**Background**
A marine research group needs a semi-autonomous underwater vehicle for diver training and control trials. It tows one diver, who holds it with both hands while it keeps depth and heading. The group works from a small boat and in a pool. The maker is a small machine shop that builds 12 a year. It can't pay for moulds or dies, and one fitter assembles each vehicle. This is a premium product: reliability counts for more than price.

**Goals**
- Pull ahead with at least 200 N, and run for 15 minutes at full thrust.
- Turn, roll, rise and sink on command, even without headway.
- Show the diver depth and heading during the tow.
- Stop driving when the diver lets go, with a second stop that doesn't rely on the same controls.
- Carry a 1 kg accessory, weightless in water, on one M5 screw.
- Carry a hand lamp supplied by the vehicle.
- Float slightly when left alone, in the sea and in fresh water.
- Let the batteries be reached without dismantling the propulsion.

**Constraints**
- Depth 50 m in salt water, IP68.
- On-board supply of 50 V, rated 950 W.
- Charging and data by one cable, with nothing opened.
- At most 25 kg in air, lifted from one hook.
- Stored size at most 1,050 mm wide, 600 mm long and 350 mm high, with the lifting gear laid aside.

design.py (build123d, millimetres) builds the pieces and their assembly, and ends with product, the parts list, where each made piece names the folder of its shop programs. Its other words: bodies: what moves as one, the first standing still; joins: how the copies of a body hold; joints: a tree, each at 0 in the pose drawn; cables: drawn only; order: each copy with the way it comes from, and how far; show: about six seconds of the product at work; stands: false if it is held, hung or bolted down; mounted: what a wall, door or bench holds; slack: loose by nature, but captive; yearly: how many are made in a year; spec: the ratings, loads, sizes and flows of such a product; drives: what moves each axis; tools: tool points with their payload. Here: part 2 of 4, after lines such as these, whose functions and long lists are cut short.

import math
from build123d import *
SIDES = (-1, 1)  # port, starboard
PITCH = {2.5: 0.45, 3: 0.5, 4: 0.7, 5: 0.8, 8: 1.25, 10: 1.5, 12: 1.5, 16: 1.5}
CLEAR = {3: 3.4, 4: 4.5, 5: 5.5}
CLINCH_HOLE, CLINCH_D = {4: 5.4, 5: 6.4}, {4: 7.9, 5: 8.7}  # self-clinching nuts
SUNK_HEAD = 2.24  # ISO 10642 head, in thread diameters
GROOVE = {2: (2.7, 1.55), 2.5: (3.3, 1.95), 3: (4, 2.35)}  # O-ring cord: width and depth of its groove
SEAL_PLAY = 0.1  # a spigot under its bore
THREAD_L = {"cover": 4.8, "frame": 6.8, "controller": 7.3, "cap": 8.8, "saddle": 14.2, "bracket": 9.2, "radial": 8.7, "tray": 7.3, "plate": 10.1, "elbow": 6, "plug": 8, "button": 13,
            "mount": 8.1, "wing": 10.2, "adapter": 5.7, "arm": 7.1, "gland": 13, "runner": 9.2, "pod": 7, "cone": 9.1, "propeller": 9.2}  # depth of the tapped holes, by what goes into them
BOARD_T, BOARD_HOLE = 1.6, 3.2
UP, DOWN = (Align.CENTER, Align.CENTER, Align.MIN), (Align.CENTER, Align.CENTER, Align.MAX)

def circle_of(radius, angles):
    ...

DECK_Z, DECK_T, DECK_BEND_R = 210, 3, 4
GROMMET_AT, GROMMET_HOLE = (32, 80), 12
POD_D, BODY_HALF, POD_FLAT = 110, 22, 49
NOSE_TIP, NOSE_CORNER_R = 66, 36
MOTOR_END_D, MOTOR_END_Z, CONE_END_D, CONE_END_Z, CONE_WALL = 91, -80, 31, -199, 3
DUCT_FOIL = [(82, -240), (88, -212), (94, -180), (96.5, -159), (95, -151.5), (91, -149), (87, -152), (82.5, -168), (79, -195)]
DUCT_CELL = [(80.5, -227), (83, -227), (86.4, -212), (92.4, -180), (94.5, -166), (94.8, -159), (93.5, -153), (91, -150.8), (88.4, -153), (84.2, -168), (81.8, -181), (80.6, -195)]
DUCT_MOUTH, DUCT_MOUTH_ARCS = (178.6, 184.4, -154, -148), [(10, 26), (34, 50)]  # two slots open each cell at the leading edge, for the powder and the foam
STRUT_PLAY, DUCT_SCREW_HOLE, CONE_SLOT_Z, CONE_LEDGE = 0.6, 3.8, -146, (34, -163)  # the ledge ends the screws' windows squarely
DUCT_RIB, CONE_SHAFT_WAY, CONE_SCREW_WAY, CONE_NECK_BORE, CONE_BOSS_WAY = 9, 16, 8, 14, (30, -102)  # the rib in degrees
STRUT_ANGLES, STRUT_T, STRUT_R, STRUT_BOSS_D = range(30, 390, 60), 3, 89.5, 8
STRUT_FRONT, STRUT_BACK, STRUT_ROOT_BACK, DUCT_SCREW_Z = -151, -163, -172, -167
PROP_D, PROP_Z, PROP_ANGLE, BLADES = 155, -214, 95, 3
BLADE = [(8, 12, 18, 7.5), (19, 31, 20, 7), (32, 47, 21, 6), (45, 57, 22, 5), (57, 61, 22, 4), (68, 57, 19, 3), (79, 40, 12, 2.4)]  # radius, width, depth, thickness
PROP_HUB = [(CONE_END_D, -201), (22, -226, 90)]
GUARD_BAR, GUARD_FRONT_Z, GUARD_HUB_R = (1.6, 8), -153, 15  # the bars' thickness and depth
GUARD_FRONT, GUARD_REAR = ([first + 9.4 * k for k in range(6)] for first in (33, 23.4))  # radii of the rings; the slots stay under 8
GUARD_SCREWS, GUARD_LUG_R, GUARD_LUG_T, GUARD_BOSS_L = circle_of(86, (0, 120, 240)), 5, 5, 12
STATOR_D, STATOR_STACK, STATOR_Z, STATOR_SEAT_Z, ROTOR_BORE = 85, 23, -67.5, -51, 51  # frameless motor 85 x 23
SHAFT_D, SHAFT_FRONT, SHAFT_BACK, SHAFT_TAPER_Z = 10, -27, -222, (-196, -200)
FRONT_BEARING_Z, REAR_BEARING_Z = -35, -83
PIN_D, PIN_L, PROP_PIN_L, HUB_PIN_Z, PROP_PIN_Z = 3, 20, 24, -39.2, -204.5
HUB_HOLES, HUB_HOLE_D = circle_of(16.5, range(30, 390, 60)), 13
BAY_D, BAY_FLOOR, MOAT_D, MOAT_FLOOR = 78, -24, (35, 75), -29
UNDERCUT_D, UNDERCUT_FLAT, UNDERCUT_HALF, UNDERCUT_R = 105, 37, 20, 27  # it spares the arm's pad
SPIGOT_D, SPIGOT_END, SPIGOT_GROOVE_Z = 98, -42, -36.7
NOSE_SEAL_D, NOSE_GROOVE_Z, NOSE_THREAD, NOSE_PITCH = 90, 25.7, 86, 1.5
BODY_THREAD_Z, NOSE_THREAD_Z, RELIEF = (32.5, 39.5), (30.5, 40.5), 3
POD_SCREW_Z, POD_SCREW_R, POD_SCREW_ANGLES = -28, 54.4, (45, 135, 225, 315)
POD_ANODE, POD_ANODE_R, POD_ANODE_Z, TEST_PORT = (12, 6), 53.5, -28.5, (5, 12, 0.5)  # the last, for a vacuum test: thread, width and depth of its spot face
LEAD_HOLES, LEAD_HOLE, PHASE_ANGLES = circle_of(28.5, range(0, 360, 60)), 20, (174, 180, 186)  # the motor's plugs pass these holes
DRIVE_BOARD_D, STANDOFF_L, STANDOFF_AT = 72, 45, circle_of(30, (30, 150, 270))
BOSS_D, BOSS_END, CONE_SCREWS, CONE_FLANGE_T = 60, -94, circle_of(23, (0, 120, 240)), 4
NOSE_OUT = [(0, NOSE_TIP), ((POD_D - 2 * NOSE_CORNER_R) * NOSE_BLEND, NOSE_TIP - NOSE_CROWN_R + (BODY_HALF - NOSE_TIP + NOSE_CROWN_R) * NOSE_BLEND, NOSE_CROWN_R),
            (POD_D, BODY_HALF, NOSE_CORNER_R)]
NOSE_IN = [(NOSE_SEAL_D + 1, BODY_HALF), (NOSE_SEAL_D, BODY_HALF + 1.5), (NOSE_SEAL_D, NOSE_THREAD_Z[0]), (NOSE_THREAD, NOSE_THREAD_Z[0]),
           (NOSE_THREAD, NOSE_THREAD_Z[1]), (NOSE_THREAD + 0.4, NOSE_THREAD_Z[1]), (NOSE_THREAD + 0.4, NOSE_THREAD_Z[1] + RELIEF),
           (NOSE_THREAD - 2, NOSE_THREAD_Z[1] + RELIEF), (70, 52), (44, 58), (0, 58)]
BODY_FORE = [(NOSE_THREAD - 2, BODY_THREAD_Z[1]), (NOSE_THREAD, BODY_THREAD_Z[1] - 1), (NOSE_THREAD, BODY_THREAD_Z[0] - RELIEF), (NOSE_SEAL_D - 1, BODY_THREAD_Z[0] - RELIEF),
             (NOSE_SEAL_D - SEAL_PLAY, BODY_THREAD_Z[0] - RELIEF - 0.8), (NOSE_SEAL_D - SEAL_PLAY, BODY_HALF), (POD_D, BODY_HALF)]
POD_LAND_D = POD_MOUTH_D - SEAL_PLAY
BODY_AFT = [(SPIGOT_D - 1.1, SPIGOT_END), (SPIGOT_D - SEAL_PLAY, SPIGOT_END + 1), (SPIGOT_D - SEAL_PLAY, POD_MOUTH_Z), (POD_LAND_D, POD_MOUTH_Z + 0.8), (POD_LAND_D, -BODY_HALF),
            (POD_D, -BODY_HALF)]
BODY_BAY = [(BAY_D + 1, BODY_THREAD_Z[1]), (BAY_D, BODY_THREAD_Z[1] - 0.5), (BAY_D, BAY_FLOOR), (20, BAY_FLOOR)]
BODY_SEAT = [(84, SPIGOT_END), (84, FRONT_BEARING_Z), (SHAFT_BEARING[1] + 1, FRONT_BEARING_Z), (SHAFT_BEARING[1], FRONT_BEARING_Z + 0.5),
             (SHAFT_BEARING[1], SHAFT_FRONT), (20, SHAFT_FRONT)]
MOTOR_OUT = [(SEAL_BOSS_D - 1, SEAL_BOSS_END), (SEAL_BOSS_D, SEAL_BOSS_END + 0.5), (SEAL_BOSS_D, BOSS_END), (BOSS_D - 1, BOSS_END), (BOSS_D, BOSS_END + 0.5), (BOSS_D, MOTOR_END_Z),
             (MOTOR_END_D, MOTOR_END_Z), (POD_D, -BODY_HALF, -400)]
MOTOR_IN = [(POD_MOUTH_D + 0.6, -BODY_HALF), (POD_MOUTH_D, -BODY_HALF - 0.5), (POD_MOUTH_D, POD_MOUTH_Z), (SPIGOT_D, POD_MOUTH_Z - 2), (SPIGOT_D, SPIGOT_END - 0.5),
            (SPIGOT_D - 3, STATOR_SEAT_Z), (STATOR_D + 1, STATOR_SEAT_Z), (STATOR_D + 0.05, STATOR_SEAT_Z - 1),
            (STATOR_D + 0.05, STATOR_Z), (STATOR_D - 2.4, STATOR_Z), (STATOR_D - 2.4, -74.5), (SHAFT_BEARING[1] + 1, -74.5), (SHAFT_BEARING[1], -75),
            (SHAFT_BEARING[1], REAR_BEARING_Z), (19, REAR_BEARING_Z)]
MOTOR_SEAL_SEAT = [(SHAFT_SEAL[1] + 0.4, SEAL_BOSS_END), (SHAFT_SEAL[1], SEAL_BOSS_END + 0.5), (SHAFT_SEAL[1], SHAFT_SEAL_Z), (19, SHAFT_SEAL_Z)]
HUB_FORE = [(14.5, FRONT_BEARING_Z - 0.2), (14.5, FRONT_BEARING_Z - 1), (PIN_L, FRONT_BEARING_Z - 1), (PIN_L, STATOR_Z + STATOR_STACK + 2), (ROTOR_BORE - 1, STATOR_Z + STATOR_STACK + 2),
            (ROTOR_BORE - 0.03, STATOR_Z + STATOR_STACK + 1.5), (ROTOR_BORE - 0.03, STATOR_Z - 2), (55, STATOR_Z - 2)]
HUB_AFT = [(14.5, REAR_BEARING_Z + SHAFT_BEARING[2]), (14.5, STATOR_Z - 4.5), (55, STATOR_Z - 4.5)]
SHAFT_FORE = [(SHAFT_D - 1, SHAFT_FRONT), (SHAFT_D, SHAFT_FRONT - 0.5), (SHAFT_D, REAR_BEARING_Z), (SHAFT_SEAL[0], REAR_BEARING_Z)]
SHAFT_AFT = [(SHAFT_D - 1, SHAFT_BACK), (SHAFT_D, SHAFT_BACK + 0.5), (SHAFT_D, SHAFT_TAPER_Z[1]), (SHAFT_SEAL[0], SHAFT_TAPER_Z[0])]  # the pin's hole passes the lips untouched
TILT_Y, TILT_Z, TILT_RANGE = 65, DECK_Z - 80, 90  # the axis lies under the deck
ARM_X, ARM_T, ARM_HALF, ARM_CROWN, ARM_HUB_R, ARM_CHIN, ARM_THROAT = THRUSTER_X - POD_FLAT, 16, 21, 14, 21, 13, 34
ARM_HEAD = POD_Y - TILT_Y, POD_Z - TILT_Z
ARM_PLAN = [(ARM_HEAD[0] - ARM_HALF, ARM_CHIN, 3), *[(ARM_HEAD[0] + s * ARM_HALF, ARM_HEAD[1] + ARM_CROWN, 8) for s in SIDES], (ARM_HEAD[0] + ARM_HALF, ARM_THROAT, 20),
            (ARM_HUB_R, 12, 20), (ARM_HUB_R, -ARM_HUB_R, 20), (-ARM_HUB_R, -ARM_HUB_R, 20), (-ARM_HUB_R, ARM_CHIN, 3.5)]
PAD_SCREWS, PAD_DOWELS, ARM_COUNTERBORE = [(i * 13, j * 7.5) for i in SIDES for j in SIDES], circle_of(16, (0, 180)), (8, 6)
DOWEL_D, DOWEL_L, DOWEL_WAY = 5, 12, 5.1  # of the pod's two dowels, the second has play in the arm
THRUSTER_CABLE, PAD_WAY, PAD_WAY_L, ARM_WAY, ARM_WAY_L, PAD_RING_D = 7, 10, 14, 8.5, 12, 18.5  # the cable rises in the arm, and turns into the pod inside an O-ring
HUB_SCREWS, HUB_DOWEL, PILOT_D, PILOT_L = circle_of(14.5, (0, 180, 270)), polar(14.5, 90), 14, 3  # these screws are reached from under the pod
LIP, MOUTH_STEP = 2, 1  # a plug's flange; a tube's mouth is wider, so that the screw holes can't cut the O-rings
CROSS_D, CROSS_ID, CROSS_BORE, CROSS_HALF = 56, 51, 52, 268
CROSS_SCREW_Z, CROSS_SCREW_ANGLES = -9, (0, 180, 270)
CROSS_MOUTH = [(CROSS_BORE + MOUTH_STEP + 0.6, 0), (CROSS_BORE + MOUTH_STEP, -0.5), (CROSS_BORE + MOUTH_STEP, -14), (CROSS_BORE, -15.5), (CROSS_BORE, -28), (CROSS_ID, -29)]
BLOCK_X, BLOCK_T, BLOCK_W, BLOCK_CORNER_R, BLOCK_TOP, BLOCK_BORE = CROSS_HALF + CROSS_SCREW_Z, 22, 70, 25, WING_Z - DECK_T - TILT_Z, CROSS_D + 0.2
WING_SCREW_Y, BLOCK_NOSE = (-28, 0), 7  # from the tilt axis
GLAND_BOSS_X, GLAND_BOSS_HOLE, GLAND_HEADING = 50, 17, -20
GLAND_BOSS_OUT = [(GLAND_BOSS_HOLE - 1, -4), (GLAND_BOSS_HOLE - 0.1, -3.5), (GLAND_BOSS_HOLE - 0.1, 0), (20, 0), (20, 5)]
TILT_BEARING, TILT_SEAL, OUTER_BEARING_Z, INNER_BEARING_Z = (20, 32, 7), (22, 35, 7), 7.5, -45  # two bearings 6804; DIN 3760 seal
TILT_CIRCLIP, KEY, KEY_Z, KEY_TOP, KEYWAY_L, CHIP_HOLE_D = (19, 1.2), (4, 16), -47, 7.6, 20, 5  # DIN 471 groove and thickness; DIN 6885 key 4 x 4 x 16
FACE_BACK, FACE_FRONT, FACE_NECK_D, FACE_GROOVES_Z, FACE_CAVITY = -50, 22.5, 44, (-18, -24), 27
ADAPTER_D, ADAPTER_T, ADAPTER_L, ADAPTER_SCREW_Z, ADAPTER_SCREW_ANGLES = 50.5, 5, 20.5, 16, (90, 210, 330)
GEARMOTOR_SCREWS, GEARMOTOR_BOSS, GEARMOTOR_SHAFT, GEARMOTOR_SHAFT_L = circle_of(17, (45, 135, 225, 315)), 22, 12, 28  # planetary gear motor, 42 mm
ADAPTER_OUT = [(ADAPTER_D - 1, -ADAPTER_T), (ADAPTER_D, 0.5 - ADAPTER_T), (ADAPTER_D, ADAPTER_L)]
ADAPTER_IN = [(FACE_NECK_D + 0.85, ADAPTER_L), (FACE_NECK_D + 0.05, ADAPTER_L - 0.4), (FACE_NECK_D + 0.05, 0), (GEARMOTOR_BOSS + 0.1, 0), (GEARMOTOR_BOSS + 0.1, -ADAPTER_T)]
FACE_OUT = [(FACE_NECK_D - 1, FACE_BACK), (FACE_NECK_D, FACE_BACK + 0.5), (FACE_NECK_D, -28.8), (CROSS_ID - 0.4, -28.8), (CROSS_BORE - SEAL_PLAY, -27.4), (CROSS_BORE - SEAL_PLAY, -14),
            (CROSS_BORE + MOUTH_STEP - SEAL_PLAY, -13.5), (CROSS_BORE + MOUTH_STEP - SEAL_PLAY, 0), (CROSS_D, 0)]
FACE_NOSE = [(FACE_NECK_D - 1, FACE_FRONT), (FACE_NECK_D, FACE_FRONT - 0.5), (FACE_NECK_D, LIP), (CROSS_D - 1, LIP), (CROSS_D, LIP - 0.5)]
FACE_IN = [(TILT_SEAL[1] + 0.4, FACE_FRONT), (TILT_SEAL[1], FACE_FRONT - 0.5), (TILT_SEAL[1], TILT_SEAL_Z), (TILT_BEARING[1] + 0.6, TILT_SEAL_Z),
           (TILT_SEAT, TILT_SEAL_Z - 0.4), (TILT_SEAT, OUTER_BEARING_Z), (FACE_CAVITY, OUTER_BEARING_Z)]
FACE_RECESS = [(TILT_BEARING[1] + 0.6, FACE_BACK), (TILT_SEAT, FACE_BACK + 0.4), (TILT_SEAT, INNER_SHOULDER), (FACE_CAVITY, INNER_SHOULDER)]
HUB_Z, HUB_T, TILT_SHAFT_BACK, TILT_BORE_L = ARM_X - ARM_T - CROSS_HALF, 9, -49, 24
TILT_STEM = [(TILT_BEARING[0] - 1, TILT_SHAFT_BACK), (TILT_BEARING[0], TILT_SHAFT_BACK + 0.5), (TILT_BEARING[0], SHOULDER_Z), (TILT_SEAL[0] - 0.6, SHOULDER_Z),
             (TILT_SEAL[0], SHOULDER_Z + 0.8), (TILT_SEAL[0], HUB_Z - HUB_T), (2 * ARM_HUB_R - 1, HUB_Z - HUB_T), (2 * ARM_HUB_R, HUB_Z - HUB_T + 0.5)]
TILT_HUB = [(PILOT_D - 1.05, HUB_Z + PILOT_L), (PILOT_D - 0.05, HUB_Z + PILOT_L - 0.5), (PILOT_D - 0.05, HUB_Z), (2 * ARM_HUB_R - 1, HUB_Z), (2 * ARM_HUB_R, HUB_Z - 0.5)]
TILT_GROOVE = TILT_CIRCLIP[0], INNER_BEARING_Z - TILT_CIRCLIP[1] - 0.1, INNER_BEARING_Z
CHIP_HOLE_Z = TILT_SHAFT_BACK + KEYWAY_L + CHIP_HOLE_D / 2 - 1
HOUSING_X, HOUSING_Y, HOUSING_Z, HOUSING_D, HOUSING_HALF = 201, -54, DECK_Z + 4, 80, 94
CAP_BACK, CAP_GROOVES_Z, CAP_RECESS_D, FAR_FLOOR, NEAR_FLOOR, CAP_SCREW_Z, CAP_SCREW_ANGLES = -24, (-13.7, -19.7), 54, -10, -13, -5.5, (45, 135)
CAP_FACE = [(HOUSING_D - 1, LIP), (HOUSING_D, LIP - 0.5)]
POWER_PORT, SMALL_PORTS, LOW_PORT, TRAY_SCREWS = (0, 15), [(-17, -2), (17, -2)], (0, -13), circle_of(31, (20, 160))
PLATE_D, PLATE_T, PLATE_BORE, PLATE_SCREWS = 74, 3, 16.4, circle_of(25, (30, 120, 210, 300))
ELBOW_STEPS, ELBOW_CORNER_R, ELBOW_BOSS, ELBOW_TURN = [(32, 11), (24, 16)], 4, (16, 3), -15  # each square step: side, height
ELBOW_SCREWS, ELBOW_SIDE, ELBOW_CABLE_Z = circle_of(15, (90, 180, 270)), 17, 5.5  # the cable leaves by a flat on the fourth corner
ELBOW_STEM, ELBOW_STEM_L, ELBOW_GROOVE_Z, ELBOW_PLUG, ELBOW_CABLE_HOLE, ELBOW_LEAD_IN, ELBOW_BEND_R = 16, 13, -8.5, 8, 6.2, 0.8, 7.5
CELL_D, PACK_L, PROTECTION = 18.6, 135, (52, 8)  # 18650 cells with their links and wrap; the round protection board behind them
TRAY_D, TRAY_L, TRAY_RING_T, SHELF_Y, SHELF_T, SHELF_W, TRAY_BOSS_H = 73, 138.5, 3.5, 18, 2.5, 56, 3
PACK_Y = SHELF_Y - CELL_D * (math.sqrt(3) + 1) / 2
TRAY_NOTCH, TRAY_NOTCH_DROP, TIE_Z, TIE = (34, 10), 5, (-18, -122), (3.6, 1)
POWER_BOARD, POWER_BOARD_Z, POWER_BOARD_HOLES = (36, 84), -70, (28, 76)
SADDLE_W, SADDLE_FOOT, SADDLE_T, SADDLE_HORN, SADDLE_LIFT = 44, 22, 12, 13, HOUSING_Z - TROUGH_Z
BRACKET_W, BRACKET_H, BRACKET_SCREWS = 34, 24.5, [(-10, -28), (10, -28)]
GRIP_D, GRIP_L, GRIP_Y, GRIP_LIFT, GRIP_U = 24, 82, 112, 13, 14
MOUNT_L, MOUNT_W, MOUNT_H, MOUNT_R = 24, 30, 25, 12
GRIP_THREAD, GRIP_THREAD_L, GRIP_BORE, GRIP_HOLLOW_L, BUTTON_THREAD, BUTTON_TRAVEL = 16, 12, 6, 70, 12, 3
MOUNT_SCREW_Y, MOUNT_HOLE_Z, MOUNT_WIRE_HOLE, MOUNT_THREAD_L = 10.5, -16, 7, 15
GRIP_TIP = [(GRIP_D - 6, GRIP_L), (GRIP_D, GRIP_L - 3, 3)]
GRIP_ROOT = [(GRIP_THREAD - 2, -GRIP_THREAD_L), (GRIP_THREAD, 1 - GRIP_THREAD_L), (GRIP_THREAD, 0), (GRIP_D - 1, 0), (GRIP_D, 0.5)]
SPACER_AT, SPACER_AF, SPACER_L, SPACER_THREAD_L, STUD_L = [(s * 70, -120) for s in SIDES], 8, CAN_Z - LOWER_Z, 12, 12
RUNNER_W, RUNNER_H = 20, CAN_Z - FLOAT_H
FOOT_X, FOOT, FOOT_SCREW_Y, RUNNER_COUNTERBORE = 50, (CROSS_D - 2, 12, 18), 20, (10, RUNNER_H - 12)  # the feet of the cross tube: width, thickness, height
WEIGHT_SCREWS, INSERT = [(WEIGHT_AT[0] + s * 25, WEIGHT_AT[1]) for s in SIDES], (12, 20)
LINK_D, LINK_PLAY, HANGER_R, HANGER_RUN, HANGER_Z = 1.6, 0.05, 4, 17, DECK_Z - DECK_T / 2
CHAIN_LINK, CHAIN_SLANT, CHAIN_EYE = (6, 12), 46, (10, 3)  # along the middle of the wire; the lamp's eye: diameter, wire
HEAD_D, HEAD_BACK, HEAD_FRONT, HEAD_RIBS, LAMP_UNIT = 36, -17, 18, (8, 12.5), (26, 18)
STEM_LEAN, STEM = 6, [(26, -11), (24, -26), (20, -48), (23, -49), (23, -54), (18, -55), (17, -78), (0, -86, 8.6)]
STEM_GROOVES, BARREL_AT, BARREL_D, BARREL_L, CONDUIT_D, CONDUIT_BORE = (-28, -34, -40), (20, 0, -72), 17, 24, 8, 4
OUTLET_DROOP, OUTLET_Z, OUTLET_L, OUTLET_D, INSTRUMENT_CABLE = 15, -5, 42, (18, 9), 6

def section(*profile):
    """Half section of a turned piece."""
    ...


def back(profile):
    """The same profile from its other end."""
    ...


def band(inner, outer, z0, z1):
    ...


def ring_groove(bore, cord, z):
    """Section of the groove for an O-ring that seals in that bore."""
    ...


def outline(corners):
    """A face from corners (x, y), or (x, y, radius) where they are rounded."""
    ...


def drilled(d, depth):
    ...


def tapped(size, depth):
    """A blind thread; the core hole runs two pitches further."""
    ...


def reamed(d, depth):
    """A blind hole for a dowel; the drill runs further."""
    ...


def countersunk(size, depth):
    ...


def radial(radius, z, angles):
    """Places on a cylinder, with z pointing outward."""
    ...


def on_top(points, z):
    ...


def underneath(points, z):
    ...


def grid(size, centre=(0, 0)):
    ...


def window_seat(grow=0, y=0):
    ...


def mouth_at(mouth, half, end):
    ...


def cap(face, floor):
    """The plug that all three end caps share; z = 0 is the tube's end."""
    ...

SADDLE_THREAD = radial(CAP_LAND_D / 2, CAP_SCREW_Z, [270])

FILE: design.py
def make_port_cap():
    with BuildPart() as port:
        add(cap(CAP_FACE, NEAR_FLOOR))
        Hole(ELBOW_STEM / 2)
        chamfer(port.edges().filter_by(GeomType.CIRCLE).group_by(Axis.Z)[-1].sort_by(SortBy.RADIUS)[0], ELBOW_LEAD_IN)
        with Locations(*on_top(PLATE_SCREWS, LIP)):
            tapped(4, THREAD_L["plate"])
        with Locations(*SADDLE_THREAD):
            tapped(5, THREAD_L["saddle"])
    return port.part


ELBOW_SEATS = [Rot(0, 0, ELBOW_TURN) * place for place in underneath(ELBOW_SCREWS, 0)]


def make_elbow_plate():
    with BuildPart() as plate:
        Cylinder(PLATE_D / 2, PLATE_T, align=UP)
        Hole(PLATE_BORE / 2)
        with Locations(*PLATE_SCREWS):
            Hole(CLEAR[4] / 2)
        with Locations(*ELBOW_SEATS):
            countersunk(3, PLATE_T)
    return plate.part


ELBOW_H = ELBOW_STEPS[-1][1]
ELBOW_STEM_OUT = [(ELBOW_STEM - 1.1, -ELBOW_STEM_L), (ELBOW_STEM - SEAL_PLAY, 1 - ELBOW_STEM_L), (ELBOW_STEM - SEAL_PLAY, 0)]
ELBOW_TOP = [(ELBOW_BOSS[0] - 2, ELBOW_H + ELBOW_BOSS[1]), (ELBOW_BOSS[0], ELBOW_H + ELBOW_BOSS[1] - 1), (ELBOW_BOSS[0], ELBOW_H)]


def elbow_step(side):
    with BuildSketch() as step:
        RectangleRounded(side, side, ELBOW_CORNER_R, rotation=45)
        with Locations((ELBOW_SIDE, 0)):
            Rectangle(side, side, align=(Align.MIN, Align.CENTER), mode=Mode.SUBTRACT)
    return step.sketch


def make_elbow():
    """Takes the instrument's cable out sideways; it is potted through the plugged hole in its boss."""
    with BuildPart() as elbow:
        for side, height in ELBOW_STEPS:
            extrude(elbow_step(side), height)
        revolve(section((0, -ELBOW_STEM_L), *ELBOW_STEM_OUT, *back(ELBOW_TOP), (0, ELBOW_TOP[0][1])), Axis.Z)
        revolve(ring_groove(ELBOW_STEM, 2, ELBOW_GROOVE_Z), Axis.Z, mode=Mode.SUBTRACT)
        Hole((ELBOW_PLUG - PITCH[ELBOW_PLUG]) / 2)
        with Locations((0, 0, ELBOW_TOP[0][1])):
            drilled(ELBOW_PLUG, THREAD_L["plug"])
        with Locations(*radial(ELBOW_SIDE, ELBOW_CABLE_Z, [0])):
            drilled(ELBOW_CABLE_HOLE, ELBOW_SIDE)
        with Locations(*underneath(ELBOW_SCREWS, 0)):
            tapped(3, THREAD_L["elbow"])
    return elbow.part


def pack_outline(margin):
    """Round a bundle of seven cells."""
    with BuildSketch() as shape:
        RegularPolygon(CELL_D * (math.sqrt(3) + 1) / 2 + margin, 6, major_radius=False)
        fillet(shape.vertices(), CELL_D / 2 + margin)
    return shape.sketch


POWER_BOARD_SCREWS = [Location(Plane((x, SHELF_Y + SHELF_T + TRAY_BOSS_H, z), z_dir=(0, 1, 0))) for x, z in grid(POWER_BOARD_HOLES, (0, POWER_BOARD_Z))]


def make_tray():
    """z = 0 lies on the far cap. The pack slides in under the shelf through the aft ring, the board stands on it."""
    with BuildPart() as tray:
        with Locations((0, SHELF_Y, 0)):
            Box(SHELF_W, SHELF_T, TRAY_L, align=(Align.CENTER, Align.MIN, Align.MAX))
        with Locations((0, 0, 0), (0, 0, TRAY_RING_T - TRAY_L)):
            Cylinder(TRAY_D / 2, TRAY_RING_T, align=DOWN)
        drilled(CAP_RECESS_D, TRAY_RING_T)
        extrude(Pos(0, PACK_Y - 0.3, -TRAY_L) * pack_outline(0.3), TRAY_RING_T, mode=Mode.SUBTRACT)
        with Locations((0, SHELF_Y, 0), (0, SHELF_Y - TRAY_NOTCH_DROP, -TRAY_L)):
            Box(TRAY_NOTCH[0], TRAY_D, 2 * TRAY_NOTCH[1], align=(Align.CENTER, Align.MIN, Align.CENTER), mode=Mode.SUBTRACT)  # ways for the leads
        with Locations(*POWER_BOARD_SCREWS):
            Cylinder(3.2, TRAY_BOSS_H, align=DOWN)
            drilled(2.2, TRAY_BOSS_H + SHELF_T)
        with Locations(*TRAY_SCREWS):
            Hole(CLEAR[3] / 2)
        with Locations(*on_top(TRAY_SCREWS, -TRAY_RING_T)):
            drilled(7, TRAY_L)  # for the driver
    return tray.part


def make_power_board():
    with BuildPart() as board:
        Box(*POWER_BOARD, BOARD_T, align=UP)
        with Locations(*grid(POWER_BOARD_HOLES)):
            Hole(BOARD_HOLE / 2)
    return board.part


def trough_block(width, height):
    """Its flanks clear the trough's slopes."""
    flank = (width - SADDLE_FOOT) / 2
    return outline([(-SADDLE_FOOT / 2, 0), (SADDLE_FOOT / 2, 0), (width / 2, flank), (width / 2, height), (-width / 2, height), (-width / 2, flank)])


def saddle_profile():
    with BuildSketch() as profile:
        add(trough_block(SADDLE_W, SADDLE_HORN))
        with Locations((0, SADDLE_LIFT)):
            Circle(HOUSING_D / 2, mode=Mode.SUBTRACT)
    return profile.sketch


BRACKET_HOLES = [(x, y + SADDLE_LIFT) for x, y in BRACKET_SCREWS]


def make_bracket():
    with BuildPart() as bracket:
        extrude(trough_block(BRACKET_W, BRACKET_H), SADDLE_T / 2, both=True)
        with Locations(*BRACKET_HOLES):
            Hole(CLEAR[4] / 2)
        with Locations(*radial(0, 0, [270])):
            tapped(5, THREAD_L["saddle"])
    return bracket.part


def make_saddle():
    """Its foot and seat, and the patches of deck and tube that they touch, are left bare: it joins the tube to the anodes."""
    with BuildPart() as saddle:
        extrude(saddle_profile(), SADDLE_T / 2, both=True)
        with Locations(*radial(0, 0, [270])):
            drilled(CLEAR[5], SADDLE_HORN)
    return saddle.part


# ---- Grips and instrument

GRIP_RELIEF = (GRIP_THREAD - 2.4, -RELIEF, 0)


def make_grip():
    with BuildPart() as grip:
        revolve(section((GRIP_BORE, GRIP_L), *GRIP_TIP, *back(GRIP_ROOT), (GRIP_BORE, -GRIP_THREAD_L)), Axis.Z)
        revolve(band(GRIP_RELIEF[0], GRIP_THREAD, *GRIP_RELIEF[1:]), Axis.Z, mode=Mode.SUBTRACT)
        with Locations((0, 0, GRIP_L)):
            tapped(BUTTON_THREAD, THREAD_L["button"])
            drilled(BUTTON_THREAD - PITCH[BUTTON_THREAD], GRIP_HOLLOW_L)
    return grip.part


MOUNT_PLAN = [(-MOUNT_W / 2, -GRIP_LIFT), (MOUNT_W / 2, -GRIP_LIFT), (MOUNT_W / 2, MOUNT_H - GRIP_LIFT, MOUNT_R), (-MOUNT_W / 2, MOUNT_H - GRIP_LIFT, MOUNT_R)]
MOUNT_HOLES = [Location(Plane((x, -GRIP_LIFT, MOUNT_HOLE_Z), z_dir=(0, -1, 0))) for x in (-MOUNT_SCREW_Y, MOUNT_SCREW_Y, 0)]


def make_grip_mount():
    with BuildPart() as mount:
        extrude(outline(MOUNT_PLAN), -MOUNT_L)
        tapped(GRIP_THREAD, MOUNT_THREAD_L)
        with Locations(*MOUNT_HOLES[:2]):
            tapped(4, THREAD_L["mount"])
        with Locations(MOUNT_HOLES[2]):
            drilled(MOUNT_WIRE_HOLE, GRIP_LIFT)
    return mount.part


HANGER_GAP = 0.8


def make_hanger():
    """A long link of wire, closed through the hole in the deck and round its edge."""
    with BuildPart() as hanger:
        with BuildLine() as path:
            Line((HANGER_GAP / 2, -HANGER_R), (HANGER_RUN / 2, -HANGER_R))
            CenterArc((HANGER_RUN / 2, 0), HANGER_R, -90, 180)
            Line((HANGER_RUN / 2, HANGER_R), (-HANGER_RUN / 2, HANGER_R))
            CenterArc((-HANGER_RUN / 2, 0), HANGER_R, 90, 180)
            Line((-HANGER_RUN / 2, -HANGER_R), (-HANGER_GAP / 2, -HANGER_R))
        with BuildSketch(Plane((HANGER_GAP / 2, -HANGER_R, 0), z_dir=(1, 0, 0))):
            Circle(LINK_D / 2)
        sweep(path=path.wire())
    return hanger.part


EYE_REACH = HEAD_D / 2 + 2  # from the head's middle to the eye's
HEAD_AXIS, HEAD_EYE = Rot(-90, 0, 0), Rot(0, -CHAIN_SLANT, 0) * Pos(0, 0, EYE_REACH) * Rot(90, 0, 0)
HEAD_OUTLET, CONDUIT = Pos(0, -5, OUTLET_Z) * Rot(0, 90 + OUTLET_DROOP, 0), Pos(BARREL_AT) * Rot(0, -STEM_LEAN, 0)
CONDUIT_L, LAMP_SEAT, SWITCH_BARREL, SWITCH_FLANGE = 68, HEAD_FRONT - LAMP_UNIT[1], (12, 12), 15


def make_instrument_body():
    """A ribbed head, a grip, and beside it a barrel for the switch. It floods: lamp and switch are sealed units on one moulded lead."""
    with BuildPart() as head:
        revolve(section((0, HEAD_FRONT), (HEAD_D - 2, HEAD_FRONT), (HEAD_D, HEAD_FRONT - 1), (HEAD_D, HEAD_BACK + 10), (HEAD_D - 20, HEAD_BACK, 10), (0, HEAD_BACK)), Axis.Z)
        for z in HEAD_RIBS:
            revolve(band(HEAD_D - 3, HEAD_D, z, z + 2), Axis.Z, mode=Mode.SUBTRACT)
    with BuildPart() as stem:
        revolve(section((0, STEM[0][1]), *STEM), Axis.Z)
        for z in STEM_GROOVES:
            revolve(band(STEM[2][0] - 2, STEM[0][0], z - 2, z), Axis.Z, mode=Mode.SUBTRACT)
    with BuildPart() as body:
        add(HEAD_AXIS * head.part)
        add(Rot(0, -STEM_LEAN, 0) * stem.part)
        with Locations(HEAD_EYE):
            Torus(CHAIN_EYE[0] / 2, CHAIN_EYE[1] / 2)
        with Locations(HEAD_OUTLET):
            Cone(OUTLET_D[0] / 2, OUTLET_D[1] / 2, OUTLET_L, align=UP)
        with Locations(CONDUIT):
            Cylinder(BARREL_D / 2, BARREL_L, align=UP)
            Cylinder(CONDUIT_D / 2, CONDUIT_L, align=UP)
            Cylinder(CONDUIT_BORE / 2, CONDUIT_L, align=UP, mode=Mode.SUBTRACT)
        with Locations(CONDUIT * Rot(180, 0, 0)):
            drilled(SWITCH_BARREL[0] + 0.4, SWITCH_BARREL[1] + 3)
            Cylinder(SWITCH_FLANGE / 2 + 0.5, BARREL_L, align=UP, mode=Mode.SUBTRACT)
        with Locations(HEAD_OUTLET):
            Cylinder(INSTRUMENT_CABLE / 2 + 0.2, OUTLET_L, align=UP, mode=Mode.SUBTRACT)
        with Locations(HEAD_AXIS * Pos(0, 0, HEAD_FRONT)):
            drilled(LAMP_UNIT[0] + 0.4, LAMP_UNIT[1])
            drilled(LAMP_UNIT[0] - 4, LAMP_UNIT[1] + 12)
    return body.part


# ---- Tilt drives

def make_cross_tube():
    with BuildPart() as tube:
        revolve(section((CROSS_D, CROSS_HALF), *mouth_at(CROSS_MOUTH, CROSS_HALF, 1), *back(mouth_at(CROSS_MOUTH, CROSS_HALF, -1)), (CROSS_D, -CROSS_HALF)), Axis.Z)
        for end in SIDES:
            with Locations(*radial(CROSS_D / 2, end * (CROSS_HALF + CROSS_SCREW_Z), CROSS_SCREW_ANGLES)):
                drilled(CLEAR[5], 4)
        with Locations(*radial(CROSS_D / 2, GLAND_BOSS_X, [90])):
            drilled(GLAND_BOSS_HOLE, 6)
    return tube.part


def make_gland_boss():
    with BuildPart() as boss:
        revolve(section((12, GLAND_BOSS_OUT[0][1]), *GLAND_BOSS_OUT, (12, GLAND_BOSS_OUT[-1][1])), Axis.Z)
    return boss.part


FOOT_DROP = TILT_Z - RUNNER_H
FOOT_SCREWS = [Location(Plane((s * FOOT_SCREW_Y, -FOOT_DROP, 0), z_dir=(0, -1, 0))) for s in SIDES]


def foot_profile():
    with BuildSketch() as profile:
        with Locations((0, -FOOT_DROP)):
            Rectangle(FOOT[0], FOOT[2], align=(Align.CENTER, Align.MIN))
        Circle(CROSS_D / 2, mode=Mode.SUBTRACT)
    return profile.sketch


def make_tube_foot():
    """It is welded under the cross tube, and carries a runner."""
    with BuildPart() as foot:
        extrude(foot_profile(), FOOT[1] / 2, both=True)
        with Locations(*FOOT_SCREWS):
            tapped(5, THREAD_L["runner"])
    return foot.part


BLOCK_PLAN = [(-BLOCK_W / 2, -BLOCK_W / 2, BLOCK_CORNER_R), (BLOCK_W / 2, -BLOCK_W / 2, BLOCK_CORNER_R), (BLOCK_W / 2, 18, BLOCK_CORNER_R), (BLOCK_NOSE, BLOCK_TOP), (-BLOCK_W / 2, BLOCK_TOP)]
BLOCK_SCREWS = radial(BLOCK_W / 2, 0, CROSS_SCREW_ANGLES)
WING_SCREWS = [Location(Plane((y, BLOCK_TOP, 0), z_dir=(0, 1, 0))) for y in WING_SCREW_Y]


def make_pivot_block():
    """It hangs the cross tube's end under the wing; x runs forward from the tilt axis, and y up."""
    with BuildPart() as block:
        extrude(outline(BLOCK_PLAN), BLOCK_T / 2, both=True)
        Hole(BLOCK_BORE / 2)
        chamfer([edge for face in block.faces().filter_by(Axis.Z) for wire in face.inner_wires() for edge in wire.edges()], 0.5)
        with Locations(*BLOCK_SCREWS):
            drilled(CLEAR[5], 9)
        with Locations(*WING_SCREWS):
            tapped(5, THREAD_L["wing"])
    return block.part


FACE_LAND_R = (CROSS_BORE + MOUTH_STEP - SEAL_PLAY) / 2
ADAPTER_THREADS = radial(FACE_NECK_D / 2, FACE_BACK + ADAPTER_SCREW_Z, ADAPTER_SCREW_ANGLES)
ADAPTER_SCREWS = radial(ADAPTER_D / 2, ADAPTER_SCREW_Z, ADAPTER_SCREW_ANGLES)


def make_face_plate():
    """It plugs the cross tube, and holds the tilt shaft's bearings and seal."""
    with BuildPart() as plate:
        revolve(section(*FACE_OUT, *back(FACE_NOSE), *FACE_IN, *back(FACE_RECESS)), Axis.Z)
        for z in FACE_GROOVES_Z:
            revolve(ring_groove(CROSS_BORE, 3, z), Axis.Z, mode=Mode.SUBTRACT)
        with Locations(*radial(FACE_LAND_R, CROSS_SCREW_Z, CROSS_SCREW_ANGLES)):
            tapped(5, THREAD_L["radial"])
        with Locations(*ADAPTER_THREADS):
            tapped(3, THREAD_L["adapter"])
    return plate.part


def make_motor_adapter():
    with BuildPart() as adapter:
        revolve(section(*ADAPTER_OUT, *ADAPTER_IN), Axis.Z)
        with Locations(*GEARMOTOR_SCREWS):
            countersunk(4, ADAPTER_T)
        with Locations(*ADAPTER_SCREWS):
            countersunk(3, 5)
    return adapter.part


def make_tilt_shaft():
    """It runs in two bearings, is keyed to the gear motor, and ends in a flange for the arm. The seal's track is hard chromed."""
    with BuildPart() as shaft:
        revolve(section((0, TILT_SHAFT_BACK), *TILT_STEM, *back(TILT_HUB), (0, TILT_HUB[0][1])), Axis.Z)
        revolve(band(TILT_GROOVE[0], TILT_BEARING[0], *TILT_GROOVE[1:]), Axis.Z, mode=Mode.SUBTRACT)
        with Locations(*underneath([(0, 0)], TILT_SHAFT_BACK)):
            drilled(GEARMOTOR_SHAFT, TILT_BORE_L - 1)
            drilled(GEARMOTOR_SHAFT - 0.2, TILT_BORE_L)
        with Locations((0, 0, TILT_SHAFT_BACK)):
            Box(KEY_TOP + 0.2, KEY[0], KEYWAY_L, align=(Align.MIN, Align.CENTER, Align.MIN), mode=Mode.SUBTRACT)
        with Locations(*radial(TILT_BEARING[0] / 2, CHIP_HOLE_Z, [0])):
            drilled(CHIP_HOLE_D, 6)  # the broach runs out here
        with Locations(*on_top(HUB_SCREWS, HUB_Z)):
            drilled(5, HUB_T)
        with Locations((*HUB_DOWEL, HUB_Z)):
            reamed(DOWEL_D, DOWEL_L / 2)
    return shaft.part


ARM_SCREWS, ARM_DOWELS = ([(ARM_HEAD[0] + x, ARM_HEAD[1] + y) for x, y in points] for points in (PAD_SCREWS, PAD_DOWELS))
ARM_GLAND, ARM_RISE = Location(Plane((ARM_HEAD[0], ARM_CHIN, -ARM_T / 2), z_dir=(0, -1, 0))), ARM_HEAD[1] - ARM_CHIN


def make_right_arm():
    width, depth = GROOVE[2]
    with BuildPart() as arm:
        extrude(outline(ARM_PLAN), ARM_T, dir=(0, 0, -1))
        with Locations(*underneath([(0, 0)], -ARM_T)):
            drilled(PILOT_D, PILOT_L + 0.5)
        with Locations(*HUB_SCREWS):
            Hole(CLEAR[5] / 2)
        with Locations(*underneath(ARM_SCREWS, -ARM_T)):
            drilled(*ARM_COUNTERBORE)
            drilled(CLEAR[4], ARM_T)
        with Locations(ARM_DOWELS[0], *underneath([HUB_DOWEL], -ARM_T)):
            reamed(DOWEL_D, DOWEL_L / 2 + 0.5)
        with Locations(ARM_DOWELS[1]):
            drilled(DOWEL_WAY, DOWEL_L / 2 + 0.5)
        with Locations(ARM_HEAD):
            drilled(PAD_WAY, ARM_WAY_L)
        with BuildSketch():
            with Locations(ARM_HEAD):
                Circle((PAD_RING_D + width) / 2)
                Circle((PAD_RING_D - width) / 2, mode=Mode.SUBTRACT)
        extrude(amount=-depth, mode=Mode.SUBTRACT)
        with Locations(ARM_GLAND):
            tapped(12, THREAD_L["gland"])
            drilled(ARM_WAY, ARM_RISE)
    return arm.part


def make_left_arm():
    with BuildPart() as arm:
        add(make_right_arm())
        mirror(about=Plane.XY, mode=Mode.REPLACE)
    return arm.part


# ---- Thrusters

POD_PAD = Location(Plane((POD_FLAT, 0, 0), x_dir=(0, 0, 1), z_dir=(1, 0, 0)))
BODY_RELIEF = (NOSE_THREAD - 2.4, BODY_THREAD_Z[0] - RELIEF, BODY_THREAD_Z[0])
POD_THREADS = radial(POD_LAND_D / 2, POD_SCREW_Z, POD_SCREW_ANGLES) + radial(POD_LAND_D / 2, POD_ANODE_Z, [180])
POD_ANODE_SEAT = radial(POD_ANODE_R, POD_ANODE_Z, [180])[0]


def bay_undercut():
    with BuildSketch() as plan:
        Circle(UNDERCUT_D / 2)
        with Locations((UNDERCUT_FLAT, 0)):
            Rectangle(POD_D, POD_D, align=(Align.MIN, Align.CENTER), mode=Mode.SUBTRACT)
        fillet(plan.vertices().group_by(Axis.X)[-1], UNDERCUT_R)
    return plan.sketch

def make_pod_body():
    with BuildPart() as body:
        revolve(section(*BODY_FORE, *back(BODY_AFT), *BODY_SEAT, *back(BODY_BAY)), Axis.Z)
        revolve(ring_groove(NOSE_SEAL_D, 2.5, NOSE_GROOVE_Z), Axis.Z, mode=Mode.SUBTRACT)
        revolve(ring_groove(SPIGOT_D, 2.5, SPIGOT_GROOVE_Z), Axis.Z, mode=Mode.SUBTRACT)
        revolve(band(BODY_RELIEF[0], NOSE_THREAD, *BODY_RELIEF[1:]), Axis.Z, mode=Mode.SUBTRACT)
        extrude(bay_undercut(), UNDERCUT_HALF, both=True, mode=Mode.SUBTRACT)
        with Locations(POD_PAD):
            Box(-2 * SPIGOT_END, POD_D, 10, align=UP, mode=Mode.SUBTRACT)
            drilled(PAD_WAY, PAD_WAY_L)
            with Locations(*PAD_SCREWS):
                tapped(4, THREAD_L["arm"])
            with Locations(*PAD_DOWELS):
                reamed(DOWEL_D, DOWEL_L / 2)
        with Locations(*POD_THREADS):
            tapped(3, THREAD_L["pod"])
        with Locations(*on_top(LEAD_HOLES, BAY_FLOOR)):
            drilled(LEAD_HOLE, BAY_FLOOR - FRONT_BEARING_Z)
        revolve(band(*MOAT_D, MOAT_FLOOR, BAY_FLOOR), Axis.Z, mode=Mode.SUBTRACT)
        with Locations(*on_top(STANDOFF_AT, MOAT_FLOOR)):
            drilled(3, MOAT_FLOOR - FRONT_BEARING_Z)
    return body.part


def make_nose():
    with BuildPart() as nose:
        revolve(section(*NOSE_OUT, *NOSE_IN), Axis.Z)
        with Locations((0, 0, NOSE_TIP)):
            drilled(*TEST_PORT[1:])
            drilled(TEST_PORT[0], NOSE_TIP - NOSE_IN[-1][1])
    return nose.part


def make_motor_housing():
    with BuildPart() as housing:
        revolve(section(*MOTOR_OUT, *MOTOR_IN, *back(MOTOR_SEAL_SEAT)), Axis.Z)
        with Locations(*radial(POD_SCREW_R, POD_SCREW_Z, POD_SCREW_ANGLES)):
            countersunk(3, 7)
        with Locations(*underneath(CONE_SCREWS, BOSS_END)):
            tapped(4, THREAD_L["cone"])
        with Locations(POD_ANODE_SEAT):  # left bare: the bearings' grease parts the pod from the frame's anodes, so it has its own
            Box(POD_D / 2, POD_D / 2, 5, align=UP, mode=Mode.SUBTRACT)
            drilled(CLEAR[3], 6)
    return housing.part


def make_shaft():
    """The seals' track is hard chromed and thicker than the rest, so both bearings go on from the motor's end."""
    with BuildPart() as shaft:
        revolve(section((0, SHAFT_FRONT), *SHAFT_FORE, *back(SHAFT_AFT), (0, SHAFT_BACK)), Axis.Z)
        for z in (HUB_PIN_Z, PROP_PIN_Z):
            with Locations(*radial(SHAFT_D / 2, z, [0])):
                drilled(PIN_D, SHAFT_D)
        with Locations(*underneath([(0, 0)], SHAFT_BACK)):
            tapped(5, THREAD_L["propeller"])
    return shaft.part


def make_rotor_hub():
    with BuildPart() as hub:
        revolve(section((SHAFT_D, HUB_FORE[0][1]), *HUB_FORE, *back(HUB_AFT), (SHAFT_D, HUB_AFT[0][1])), Axis.Z)
        with Locations(*radial(PIN_L / 2, HUB_PIN_Z, [0])):
            drilled(PIN_D, PIN_L)
        with Locations(*HUB_HOLES):
            Hole(HUB_HOLE_D / 2)
    return hub.part


def cone_d(z):
    return MOTOR_END_D + (CONE_END_D - MOTOR_END_D) * (z - MOTOR_END_Z) / (CONE_END_Z - MOTOR_END_Z)


CONE_ROOM = [(cone_d(z) - 2 * CONE_WALL, z) for z in (BOSS_END - CONE_FLANGE_T, CONE_LEDGE[1], CONE_END_Z + 12)]
CONE_ROOM.insert(2, CONE_LEDGE)


def guard_rings(radii, z):
    thickness, depth = GUARD_BAR
    for radius in radii:
        revolve(band(2 * radius - thickness, 2 * radius + thickness, z - depth, z), Axis.Z)


def make_tail_cone():
    """It carries the duct, and is filled with foam. The shaft runs clear of it."""
    (_, flange), *_, (_, seat) = CONE_ROOM
    with BuildPart() as cone:
        with BuildSketch(Plane.XZ) as strut:
            Polygon((15, STRUT_ROOT_BACK), (STRUT_R - STRUT_BOSS_D / 2, STRUT_BACK), (STRUT_R, STRUT_BACK), (STRUT_R, STRUT_FRONT - 1), (15, STRUT_FRONT - 1), align=None)
        extrude(amount=STRUT_T / 2, both=True)
        with Locations((STRUT_R, 0, STRUT_BACK)):
            Cylinder(STRUT_BOSS_D / 2, STRUT_FRONT - STRUT_BACK, align=UP)
        with Locations(*underneath([(STRUT_R, 0)], STRUT_BACK)):
            drilled(2.2, 10.5)
        arm = cone.part
        with PolarLocations(0, len(STRUT_ANGLES), STRUT_ANGLES[0]):
            add(arm)
        add(arm, mode=Mode.SUBTRACT)
        revolve(section((0, MOTOR_END_Z), (MOTOR_END_D, MOTOR_END_Z), (CONE_END_D, CONE_END_Z), (0, CONE_END_Z)), Axis.Z)
        revolve(section((0, MOTOR_END_Z), (BOSS_D + 1.4, MOTOR_END_Z), (BOSS_D + 0.4, MOTOR_END_Z - 0.5), (BOSS_D + 0.4, BOSS_END), (CONE_BOSS_WAY[0], BOSS_END), (CONE_BOSS_WAY[0], flange),
                        *CONE_ROOM, (CONE_NECK_BORE, seat), (CONE_NECK_BORE, CONE_END_Z), (0, CONE_END_Z)), Axis.Z, mode=Mode.SUBTRACT)
        with Locations(*on_top(CONE_SCREWS, BOSS_END)):
            drilled(CLEAR[4], CONE_FLANGE_T)
        with Locations(*on_top(CONE_SCREWS, flange)):
            drilled(CONE_SCREW_WAY, flange - CONE_END_Z)
        with Locations((0, 0, CONE_SLOT_Z)):
            with PolarLocations(CONE_SCREWS[0][0], len(CONE_SCREWS)):  # each way opens outward before its wall runs thin
                Box(CONE_SCREW_WAY, CONE_SCREW_WAY, CONE_SLOT_Z - CONE_END_Z, align=(Align.MIN, Align.CENTER, Align.MAX), mode=Mode.SUBTRACT)
        guard_rings(GUARD_FRONT, GUARD_FRONT_Z)  # the struts carry the front guard
    return cone.part


def make_cone_foam():
    """Waxed rods keep the ways of the shaft and the screws open while it rises."""
    with BuildPart() as foam:
        revolve(section(*CONE_ROOM, (CONE_SHAFT_WAY, CONE_ROOM[-1][1]), (CONE_SHAFT_WAY, CONE_ROOM[0][1])), Axis.Z)
        with Locations(*CONE_SCREWS):
            Hole(CONE_SCREW_WAY / 2, -CONE_END_Z)
        drilled(CONE_BOSS_WAY[0], -CONE_BOSS_WAY[1])
    return foam.part


def make_duct_foam():
    """It fills one cell between two ribs."""
    with BuildPart() as foam:
        revolve((Plane.XZ * outline(DUCT_CELL)).rotate(Axis.Z, DUCT_RIB / 2), Axis.Z, STRUT_ANGLES.step - DUCT_RIB)
    return foam.part


def make_duct():
    cell = make_duct_foam()
    with BuildPart() as mouths:
        for start, end in DUCT_MOUTH_ARCS:
            revolve(band(*DUCT_MOUTH).rotate(Axis.Z, start), Axis.Z, end - start)
    with BuildPart() as duct:
        with BuildSketch(Plane.XZ):
            with BuildLine():
                Spline(*DUCT_FOIL, tangents=((0.22, 1), (0, -1)))
                Polyline(DUCT_FOIL[-1], (DUCT_FOIL[-1][0], DUCT_FOIL[0][1]), DUCT_FOIL[0])
            make_face()
        revolve(axis=Axis.Z)
        with Locations(*on_top(GUARD_SCREWS, DUCT_FOIL[0][1])):  # bosses for the rear guard
            Cylinder(GUARD_LUG_R, GUARD_BOSS_L, align=UP)
        with Locations(*underneath(GUARD_SCREWS, DUCT_FOIL[0][1])):
            drilled(2.2, 10.5)
        with BuildSketch(Plane.XY.offset(STRUT_BACK)):  # pockets for the struts' ends
            with PolarLocations(STRUT_R, len(STRUT_ANGLES), STRUT_ANGLES[0]):
                Circle(STRUT_BOSS_D / 2 + STRUT_PLAY)
        extrude(amount=20, mode=Mode.SUBTRACT)
        with BuildSketch(Plane.XY.offset(STRUT_BACK - 1.5)):
            with PolarLocations(STRUT_R - 8, len(STRUT_ANGLES), STRUT_ANGLES[0]):
                Rectangle(10, STRUT_T + 2 * STRUT_PLAY)
        extrude(amount=20, mode=Mode.SUBTRACT)
        with BuildSketch(Plane.XY.offset(DUCT_SCREW_Z)):  # grooves for the screws
            with PolarLocations(STRUT_R + 5, len(STRUT_ANGLES), STRUT_ANGLES[0]):
                SlotCenterToCenter(10, 6.2)
        extrude(amount=DUCT_FOIL[0][1] - DUCT_SCREW_Z, mode=Mode.SUBTRACT)
        with Locations(*on_top(circle_of(STRUT_R, STRUT_ANGLES), STRUT_BACK)):
            drilled(DUCT_SCREW_HOLE, STRUT_BACK - DUCT_SCREW_Z)
        with PolarLocations(0, len(STRUT_ANGLES), STRUT_ANGLES[0]):
            add(cell, mode=Mode.SUBTRACT)
            add(mouths.part, mode=Mode.SUBTRACT)
    return duct.part


def make_duct_guard():
    """It closes the duct behind the propeller; z = 0 lies on the duct's end."""
    rim, bore = DUCT_FOIL[0][0], DUCT_FOIL[-1][0]
    thickness, depth = GUARD_BAR
    with BuildPart() as guard:
        revolve(band(2 * bore, 2 * rim, -depth, 0), Axis.Z)
        guard_rings(GUARD_REAR, 0)
        Cylinder(GUARD_HUB_R, depth, align=DOWN)
        with PolarLocations((GUARD_HUB_R + bore) / 2, 6):
            Box(bore - GUARD_HUB_R + 2, thickness, depth, align=DOWN)
        with Locations(*GUARD_SCREWS):
            Cylinder(GUARD_LUG_R, GUARD_LUG_T, align=DOWN)
        with Locations(*GUARD_SCREWS):
            drilled(DUCT_SCREW_HOLE, GUARD_LUG_T)
    return guard.part


def blade_section(radius, width, depth, thickness):
    chord = math.hypot(width, depth) / 2
    with BuildSketch(Plane((radius, 0, PROP_Z), x_dir=(0, width, -depth), z_dir=(1, 0, 0))) as foil:
        with BuildLine():
            for s in SIDES:
                ThreePointArc((-s * chord, s * 0.5), (0, s * thickness / 2), (s * chord, s * 0.5))
                Line((s * chord, s * 0.5), (s * chord, -s * 0.5))
        make_face()
    return foil.sketch


def make_left_propeller():
    with BuildPart() as blade:
        loft([blade_section(*row) for row in BLADE])
        with Locations((0, 0, PROP_Z)):
            Cylinder(PROP_D / 2, 60, rotation=(0, 0, 180), mode=Mode.INTERSECT)
    front = PROP_HUB[0][1]
    with BuildPart() as propeller:
        revolve(section((0, front), *PROP_HUB, (0, PROP_HUB[1][1])), Axis.Z)
        with PolarLocations(0, BLADES):
            add(blade.part)
        with Locations((0, 0, front)):
            drilled(CLEAR[5], front - PROP_HUB[1][1])
            drilled(SHAFT_D + 0.3, front - SHAFT_BACK)
            Box(PROP_PIN_L + 1, PIN_D + 0.3, front - PROP_PIN_Z + PIN_D / 2 + 0.3, align=DOWN, mode=Mode.SUBTRACT)
    return propeller.part


def make_right_propeller():
    with BuildPart() as propeller:
        add(make_left_propeller())
        mirror(about=Plane.XZ, mode=Mode.REPLACE)
    return propeller.part


def make_drive_board():
    with BuildPart() as board:
        Cylinder(DRIVE_BOARD_D / 2, BOARD_T, align=UP)
        with Locations(*STANDOFF_AT):
            Hole(BOARD_HOLE / 2)
    return board.part


# ---- Bought pieces

def hexagon(across_flats, height, mode=Mode.ADD, z=0):
    with BuildSketch(Plane.XY.offset(z)) as shape:
        RegularPolygon(across_flats / 2, 6, major_radius=False)
    return extrude(shape.sketch, height, mode=mode)


def turned(*profile):
    with BuildPart() as piece:
        revolve(section(*profile), Axis.Z)
    return piece.part


def screw(size, length, head, key):
    """The head's profile runs from the axis outward and down to the shank."""
    top = head[0][1]
    with BuildPart() as piece:
        revolve(section((0, top), *head, (size, min(head[-1][1], 0)), (size, 0.12 * size - length), (0.76 * size, -length), (0, -length)), Axis.Z)
        hexagon(key, -0.35 * size, Mode.SUBTRACT, top)
    return piece.part


def make_button_screw(size, length):  # ISO 7380
    return screw(size, length, [(0.77 * size, 0.55 * size), (1.9 * size, 0.08 * size, size), (1.9 * size, 0)], 0.6 * size)


def make_cap_screw(size, length):  # ISO 4762
    head = {2.5: 4.5, 3: 5.5, 4: 7, 5: 8.5}[size]
    return screw(size, length, [(0.9 * head, size), (head, 0.9 * size), (head, 0)], 0.8 * size)


def make_sunk_screw(size, length):  # ISO 10642
    return screw(size, length, [(SUNK_HEAD * size, 0), (size, (1 - SUNK_HEAD) * size / 2)], 0.6 * size)


def make_pan_screw(size, length):  # ISO 7045, ISO 7049
    return screw(size, length, [(3.2, 2.4), (5.5, 1.1, 3), (5.5, 0)], 1.8)


def make_set_screw(size, length):  # ISO 4026
    return screw(size, length, [(size, 0)], size / 2)


def make_nut(height):  # M4: ISO 4032, or ISO 10511 with its insert
    with BuildPart() as nut:
        hexagon(7, 3.2)
        Cylinder(3.2, height, align=UP)
        Hole(2)
    return nut.part


def make_clinch_nut(size):
    return turned((size, 2), (CLINCH_D[size], 2), (CLINCH_D[size], 0), (CLINCH_HOLE[size], 0), (CLINCH_HOLE[size], -0.9), (size, -0.9))


def make_clinch_stud():  # M4; its head lies flush
    return turned((0, 0), (4, 0), (4, STUD_L - 0.5), (3.1, STUD_L), (0, STUD_L))


def make_insert():
    d, length = INSERT
    with BuildPart() as insert:
        Cylinder(d / 2, length, align=DOWN)
        for z in (-6, -14):
            revolve(band(d - 2, d, z - 1.5, z + 1.5), Axis.Z, mode=Mode.SUBTRACT)  # grooves for the glue
        drilled(5, length - 4)
    return insert.part


def make_dowel(d, length):  # ISO 2338
    return turned((0, 0), (0.8 * d, 0), (d, 0.1 * d), (d, length - 0.1 * d), (0.8 * d, length), (0, length))


def make_spring_pin():  # ISO 8752, as fitted
    with BuildPart() as pin:
        revolve(section((1.8, 0), (2.7, 0), (PIN_D + 0.08, 0.6), (PIN_D + 0.08, PIN_L - 0.6), (2.7, PIN_L), (1.8, PIN_L)), Axis.Z, 350)
    return pin.part


def make_elbow_potting():
    """The cable's cores bend through it into the housing."""
    d, top, knee = ELBOW_PLUG - PITCH[ELBOW_PLUG] - 0.05, ELBOW_TOP[0][1] - 6.1, ELBOW_CABLE_Z - ELBOW_BEND_R
    with BuildPart() as potting:
        revolve(section((0, -ELBOW_STEM_L), (d, -ELBOW_STEM_L), (d, top), (0, top)), Axis.Z)
        with BuildSketch(Plane.XY.offset(knee)) as cores:
            Circle(1.9)
        extrude(amount=-ELBOW_STEM_L, mode=Mode.SUBTRACT)
        revolve(cores.sketch, Axis((ELBOW_BEND_R, 0, knee), (0, 1, 0)), 90, mode=Mode.SUBTRACT)
    return potting.part


def make_wire_sleeve():
    return turned((4, 1.5), (11, 1.5), (11, 0), (MOUNT_WIRE_HOLE + 0.3, 0), (MOUNT_WIRE_HOLE + 0.3, -8.5), (MOUNT_WIRE_HOLE - 0.5, -9.5), (4, -9.5))


def make_o_ring(bore, cord):
    with BuildPart() as ring:
        Torus((bore + cord) / 2, cord / 2)
    return ring.part


def make_window_ring():
    path = window_seat(1 - GROOVE[2][1]).wire()
    with BuildPart() as ring:
        add(Solid.sweep(Face(Wire.make_circle(1, Plane(path @ 0, z_dir=path % 0))), path))
    return ring.part


def make_race(bore, outside, width):
    return turned((bore, 0), (outside, 0), (outside, width), (bore, width))


def make_lip_seal(bore, outside, width):  # DIN 3760 A; the spring faces +z
    ring = [(0.93, 0), (1, 0.1), (1, 0.9), (0.93, 1), (0.76, 1), (0.72, 0.95), (0.72, 0.28)]
    lip = [(0.3, 0.28), (0.25, 0.42), (0.3, 0.56), (0.4, 0.6), (0.4, 0.72), (0.3, 0.76), (0.36, 0.88), (0.23, 0.95), (0, 0.72), (0.205, 0.28), (0.22, 0)]
    return turned(*[(bore + a * (outside - bore), b * width) for a, b in ring], *[(bore + 2 * a * width, b * width) for a, b in lip])


def make_circlip(groove, thickness):  # DIN 471
    inner = groove / 2
    with BuildPart() as ring:
        with BuildSketch():
            with Locations((0, 0.5)):
                Circle(inner + 2.1)
            with Locations((0, -inner)):
                Rectangle(11.6, 8)
            Circle(inner + 4, mode=Mode.INTERSECT)
            Circle(inner, mode=Mode.SUBTRACT)
            Rectangle(3.6, 2 * inner, align=(Align.CENTER, Align.MAX), mode=Mode.SUBTRACT)
            with Locations(*circle_of(inner + 2, (251, 289))):
                Circle(1, mode=Mode.SUBTRACT)
        extrude(amount=thickness)
    return ring.part


def make_standoff(size, across_flats, length, stud):
    neck = 0.78 * size
    with BuildPart() as standoff:
        with BuildSketch():
            RegularPolygon(across_flats / 2, 6, major_radius=False, rotation=30)
        extrude(amount=length)
        revolve(section((0, 0), (neck, 0), (neck, -0.75), (size, -0.75), (size, 0.3 - stud), (size - 0.6, -stud), (0, -stud)), Axis.Z)
        with Locations((0, 0, length)):
            drilled(size, 2 * size)
    return standoff.part


def make_grommet():
    body, barb = GROMMET_HOLE - 0.1, -DECK_T - 0.1
    with BuildPart() as bushing:
        revolve(section((9.5, 1.6), (14.5, 1.6), (14.5, 0), (body, 0), (body, barb), (GROMMET_HOLE + 1, barb), (body - 0.7, -7), (9.5, -7)), Axis.Z)
        with PolarLocations(0, 3, 0, 180):
            Box(2 * GROMMET_HOLE, 1.5, 7, align=DOWN, mode=Mode.SUBTRACT)
    return bushing.part


STATOR_BORE, AIR_GAP, COIL_H, COIL_D, SLOTS, POLES, LEAD_L = 63, 0.6, 5.5, (65.6, 80.6), 18, 20, 15
COIL_R, COIL_TOP = sum(COIL_D) / 4, STATOR_STACK + COIL_H


def make_stator_stack():
    with BuildPart() as stack:
        revolve(band(STATOR_BORE, STATOR_D, 0, STATOR_STACK), Axis.Z)
        with PolarLocations(STATOR_BORE / 2, SLOTS):
            Box(2.4, 1.2, STATOR_STACK, align=UP, mode=Mode.SUBTRACT)
    return stack.part


def make_stator_windings():
    with BuildPart() as windings:
        for z in (-COIL_H, STATOR_STACK):
            revolve(band(*COIL_D, z, z + COIL_H), Axis.Z)
        ends = windings.edges().filter_by(GeomType.CIRCLE).group_by(Axis.Z)
        chamfer(ends[0] + ends[-1], 0.3 * COIL_H)
        with Locations((0, 0, -COIL_H), (0, 0, COIL_TOP)):
            with PolarLocations(COIL_R, SLOTS):
                Box(10, 1, 1.5 * COIL_H, mode=Mode.SUBTRACT)
    return windings.part


def make_stator_leads():
    with BuildPart() as leads:
        revolve(band(STATOR_BORE + 0.8, 2 * COIL_R + 4, COIL_TOP, COIL_TOP + 1.2).rotate(Axis.Z, -90), Axis.Z, 180)  # the Hall sensors' board
        with Locations((0, 0, STATOR_STACK + 0.2)):
            with PolarLocations(STATOR_BORE / 2 + 0.65, 3, -240 / POLES, 720 / POLES):
                Box(1, 2.8, COIL_H + 0.8, align=UP)
        with Locations((COIL_R, 0, COIL_TOP)):
            with GridLocations(0, 1.4, 1, 5):
                Box(1.2, 1.2, 2.5, align=UP)
        with Locations(*on_top(circle_of(COIL_R, PHASE_ANGLES), COIL_TOP)):
            Cylinder(1, LEAD_L, align=UP)
    return leads.part


def make_magnet_rotor():
    with BuildPart() as rotor:
        revolve(band(ROTOR_BORE, STATOR_BORE - 2 * AIR_GAP, -2, STATOR_STACK + 2), Axis.Z)
        with PolarLocations(STATOR_BORE / 2 - AIR_GAP, POLES):
            Box(6, 0.5, 3 * STATOR_STACK, mode=Mode.SUBTRACT)
    return rotor.part


GEARMOTOR_D, GEARBOX_L, GEARMOTOR_CAN, BRAKE_L, ENCODER_L, GEARMOTOR_THREAD = 42, 62, 54, 20, 12, 8
GEARMOTOR_PLUG = (0, -7.2, -GEARBOX_L - GEARMOTOR_CAN - BRAKE_L - ENCODER_L - 4.5)


def make_gearbox():
    with BuildPart() as box:
        Cylinder(GEARMOTOR_D / 2, GEARBOX_L, align=DOWN)
        chamfer(box.edges().filter_by(GeomType.CIRCLE), 0.4)
        with Locations(*GEARMOTOR_SCREWS):
            drilled(4, GEARMOTOR_THREAD)
        Cylinder(GEARMOTOR_BOSS / 2, 2.5, align=UP)
        Cylinder(GEARMOTOR_SHAFT / 2 + 0.1, 2 * GEARMOTOR_THREAD, mode=Mode.SUBTRACT)
    return box.part


def make_tilt_motor():
    end = -GEARBOX_L - GEARMOTOR_CAN - BRAKE_L
    with BuildPart() as motor:
        revolve(section((0, -GEARBOX_L), (41.8, -GEARBOX_L), (41.8, end + 1), (39.8, end, 1), (37, end), (37, end - ENCODER_L), (0, end - ENCODER_L)), Axis.Z)
        with Locations(GEARMOTOR_PLUG):
            Box(15, 5, 5, align=UP)
    return motor.part
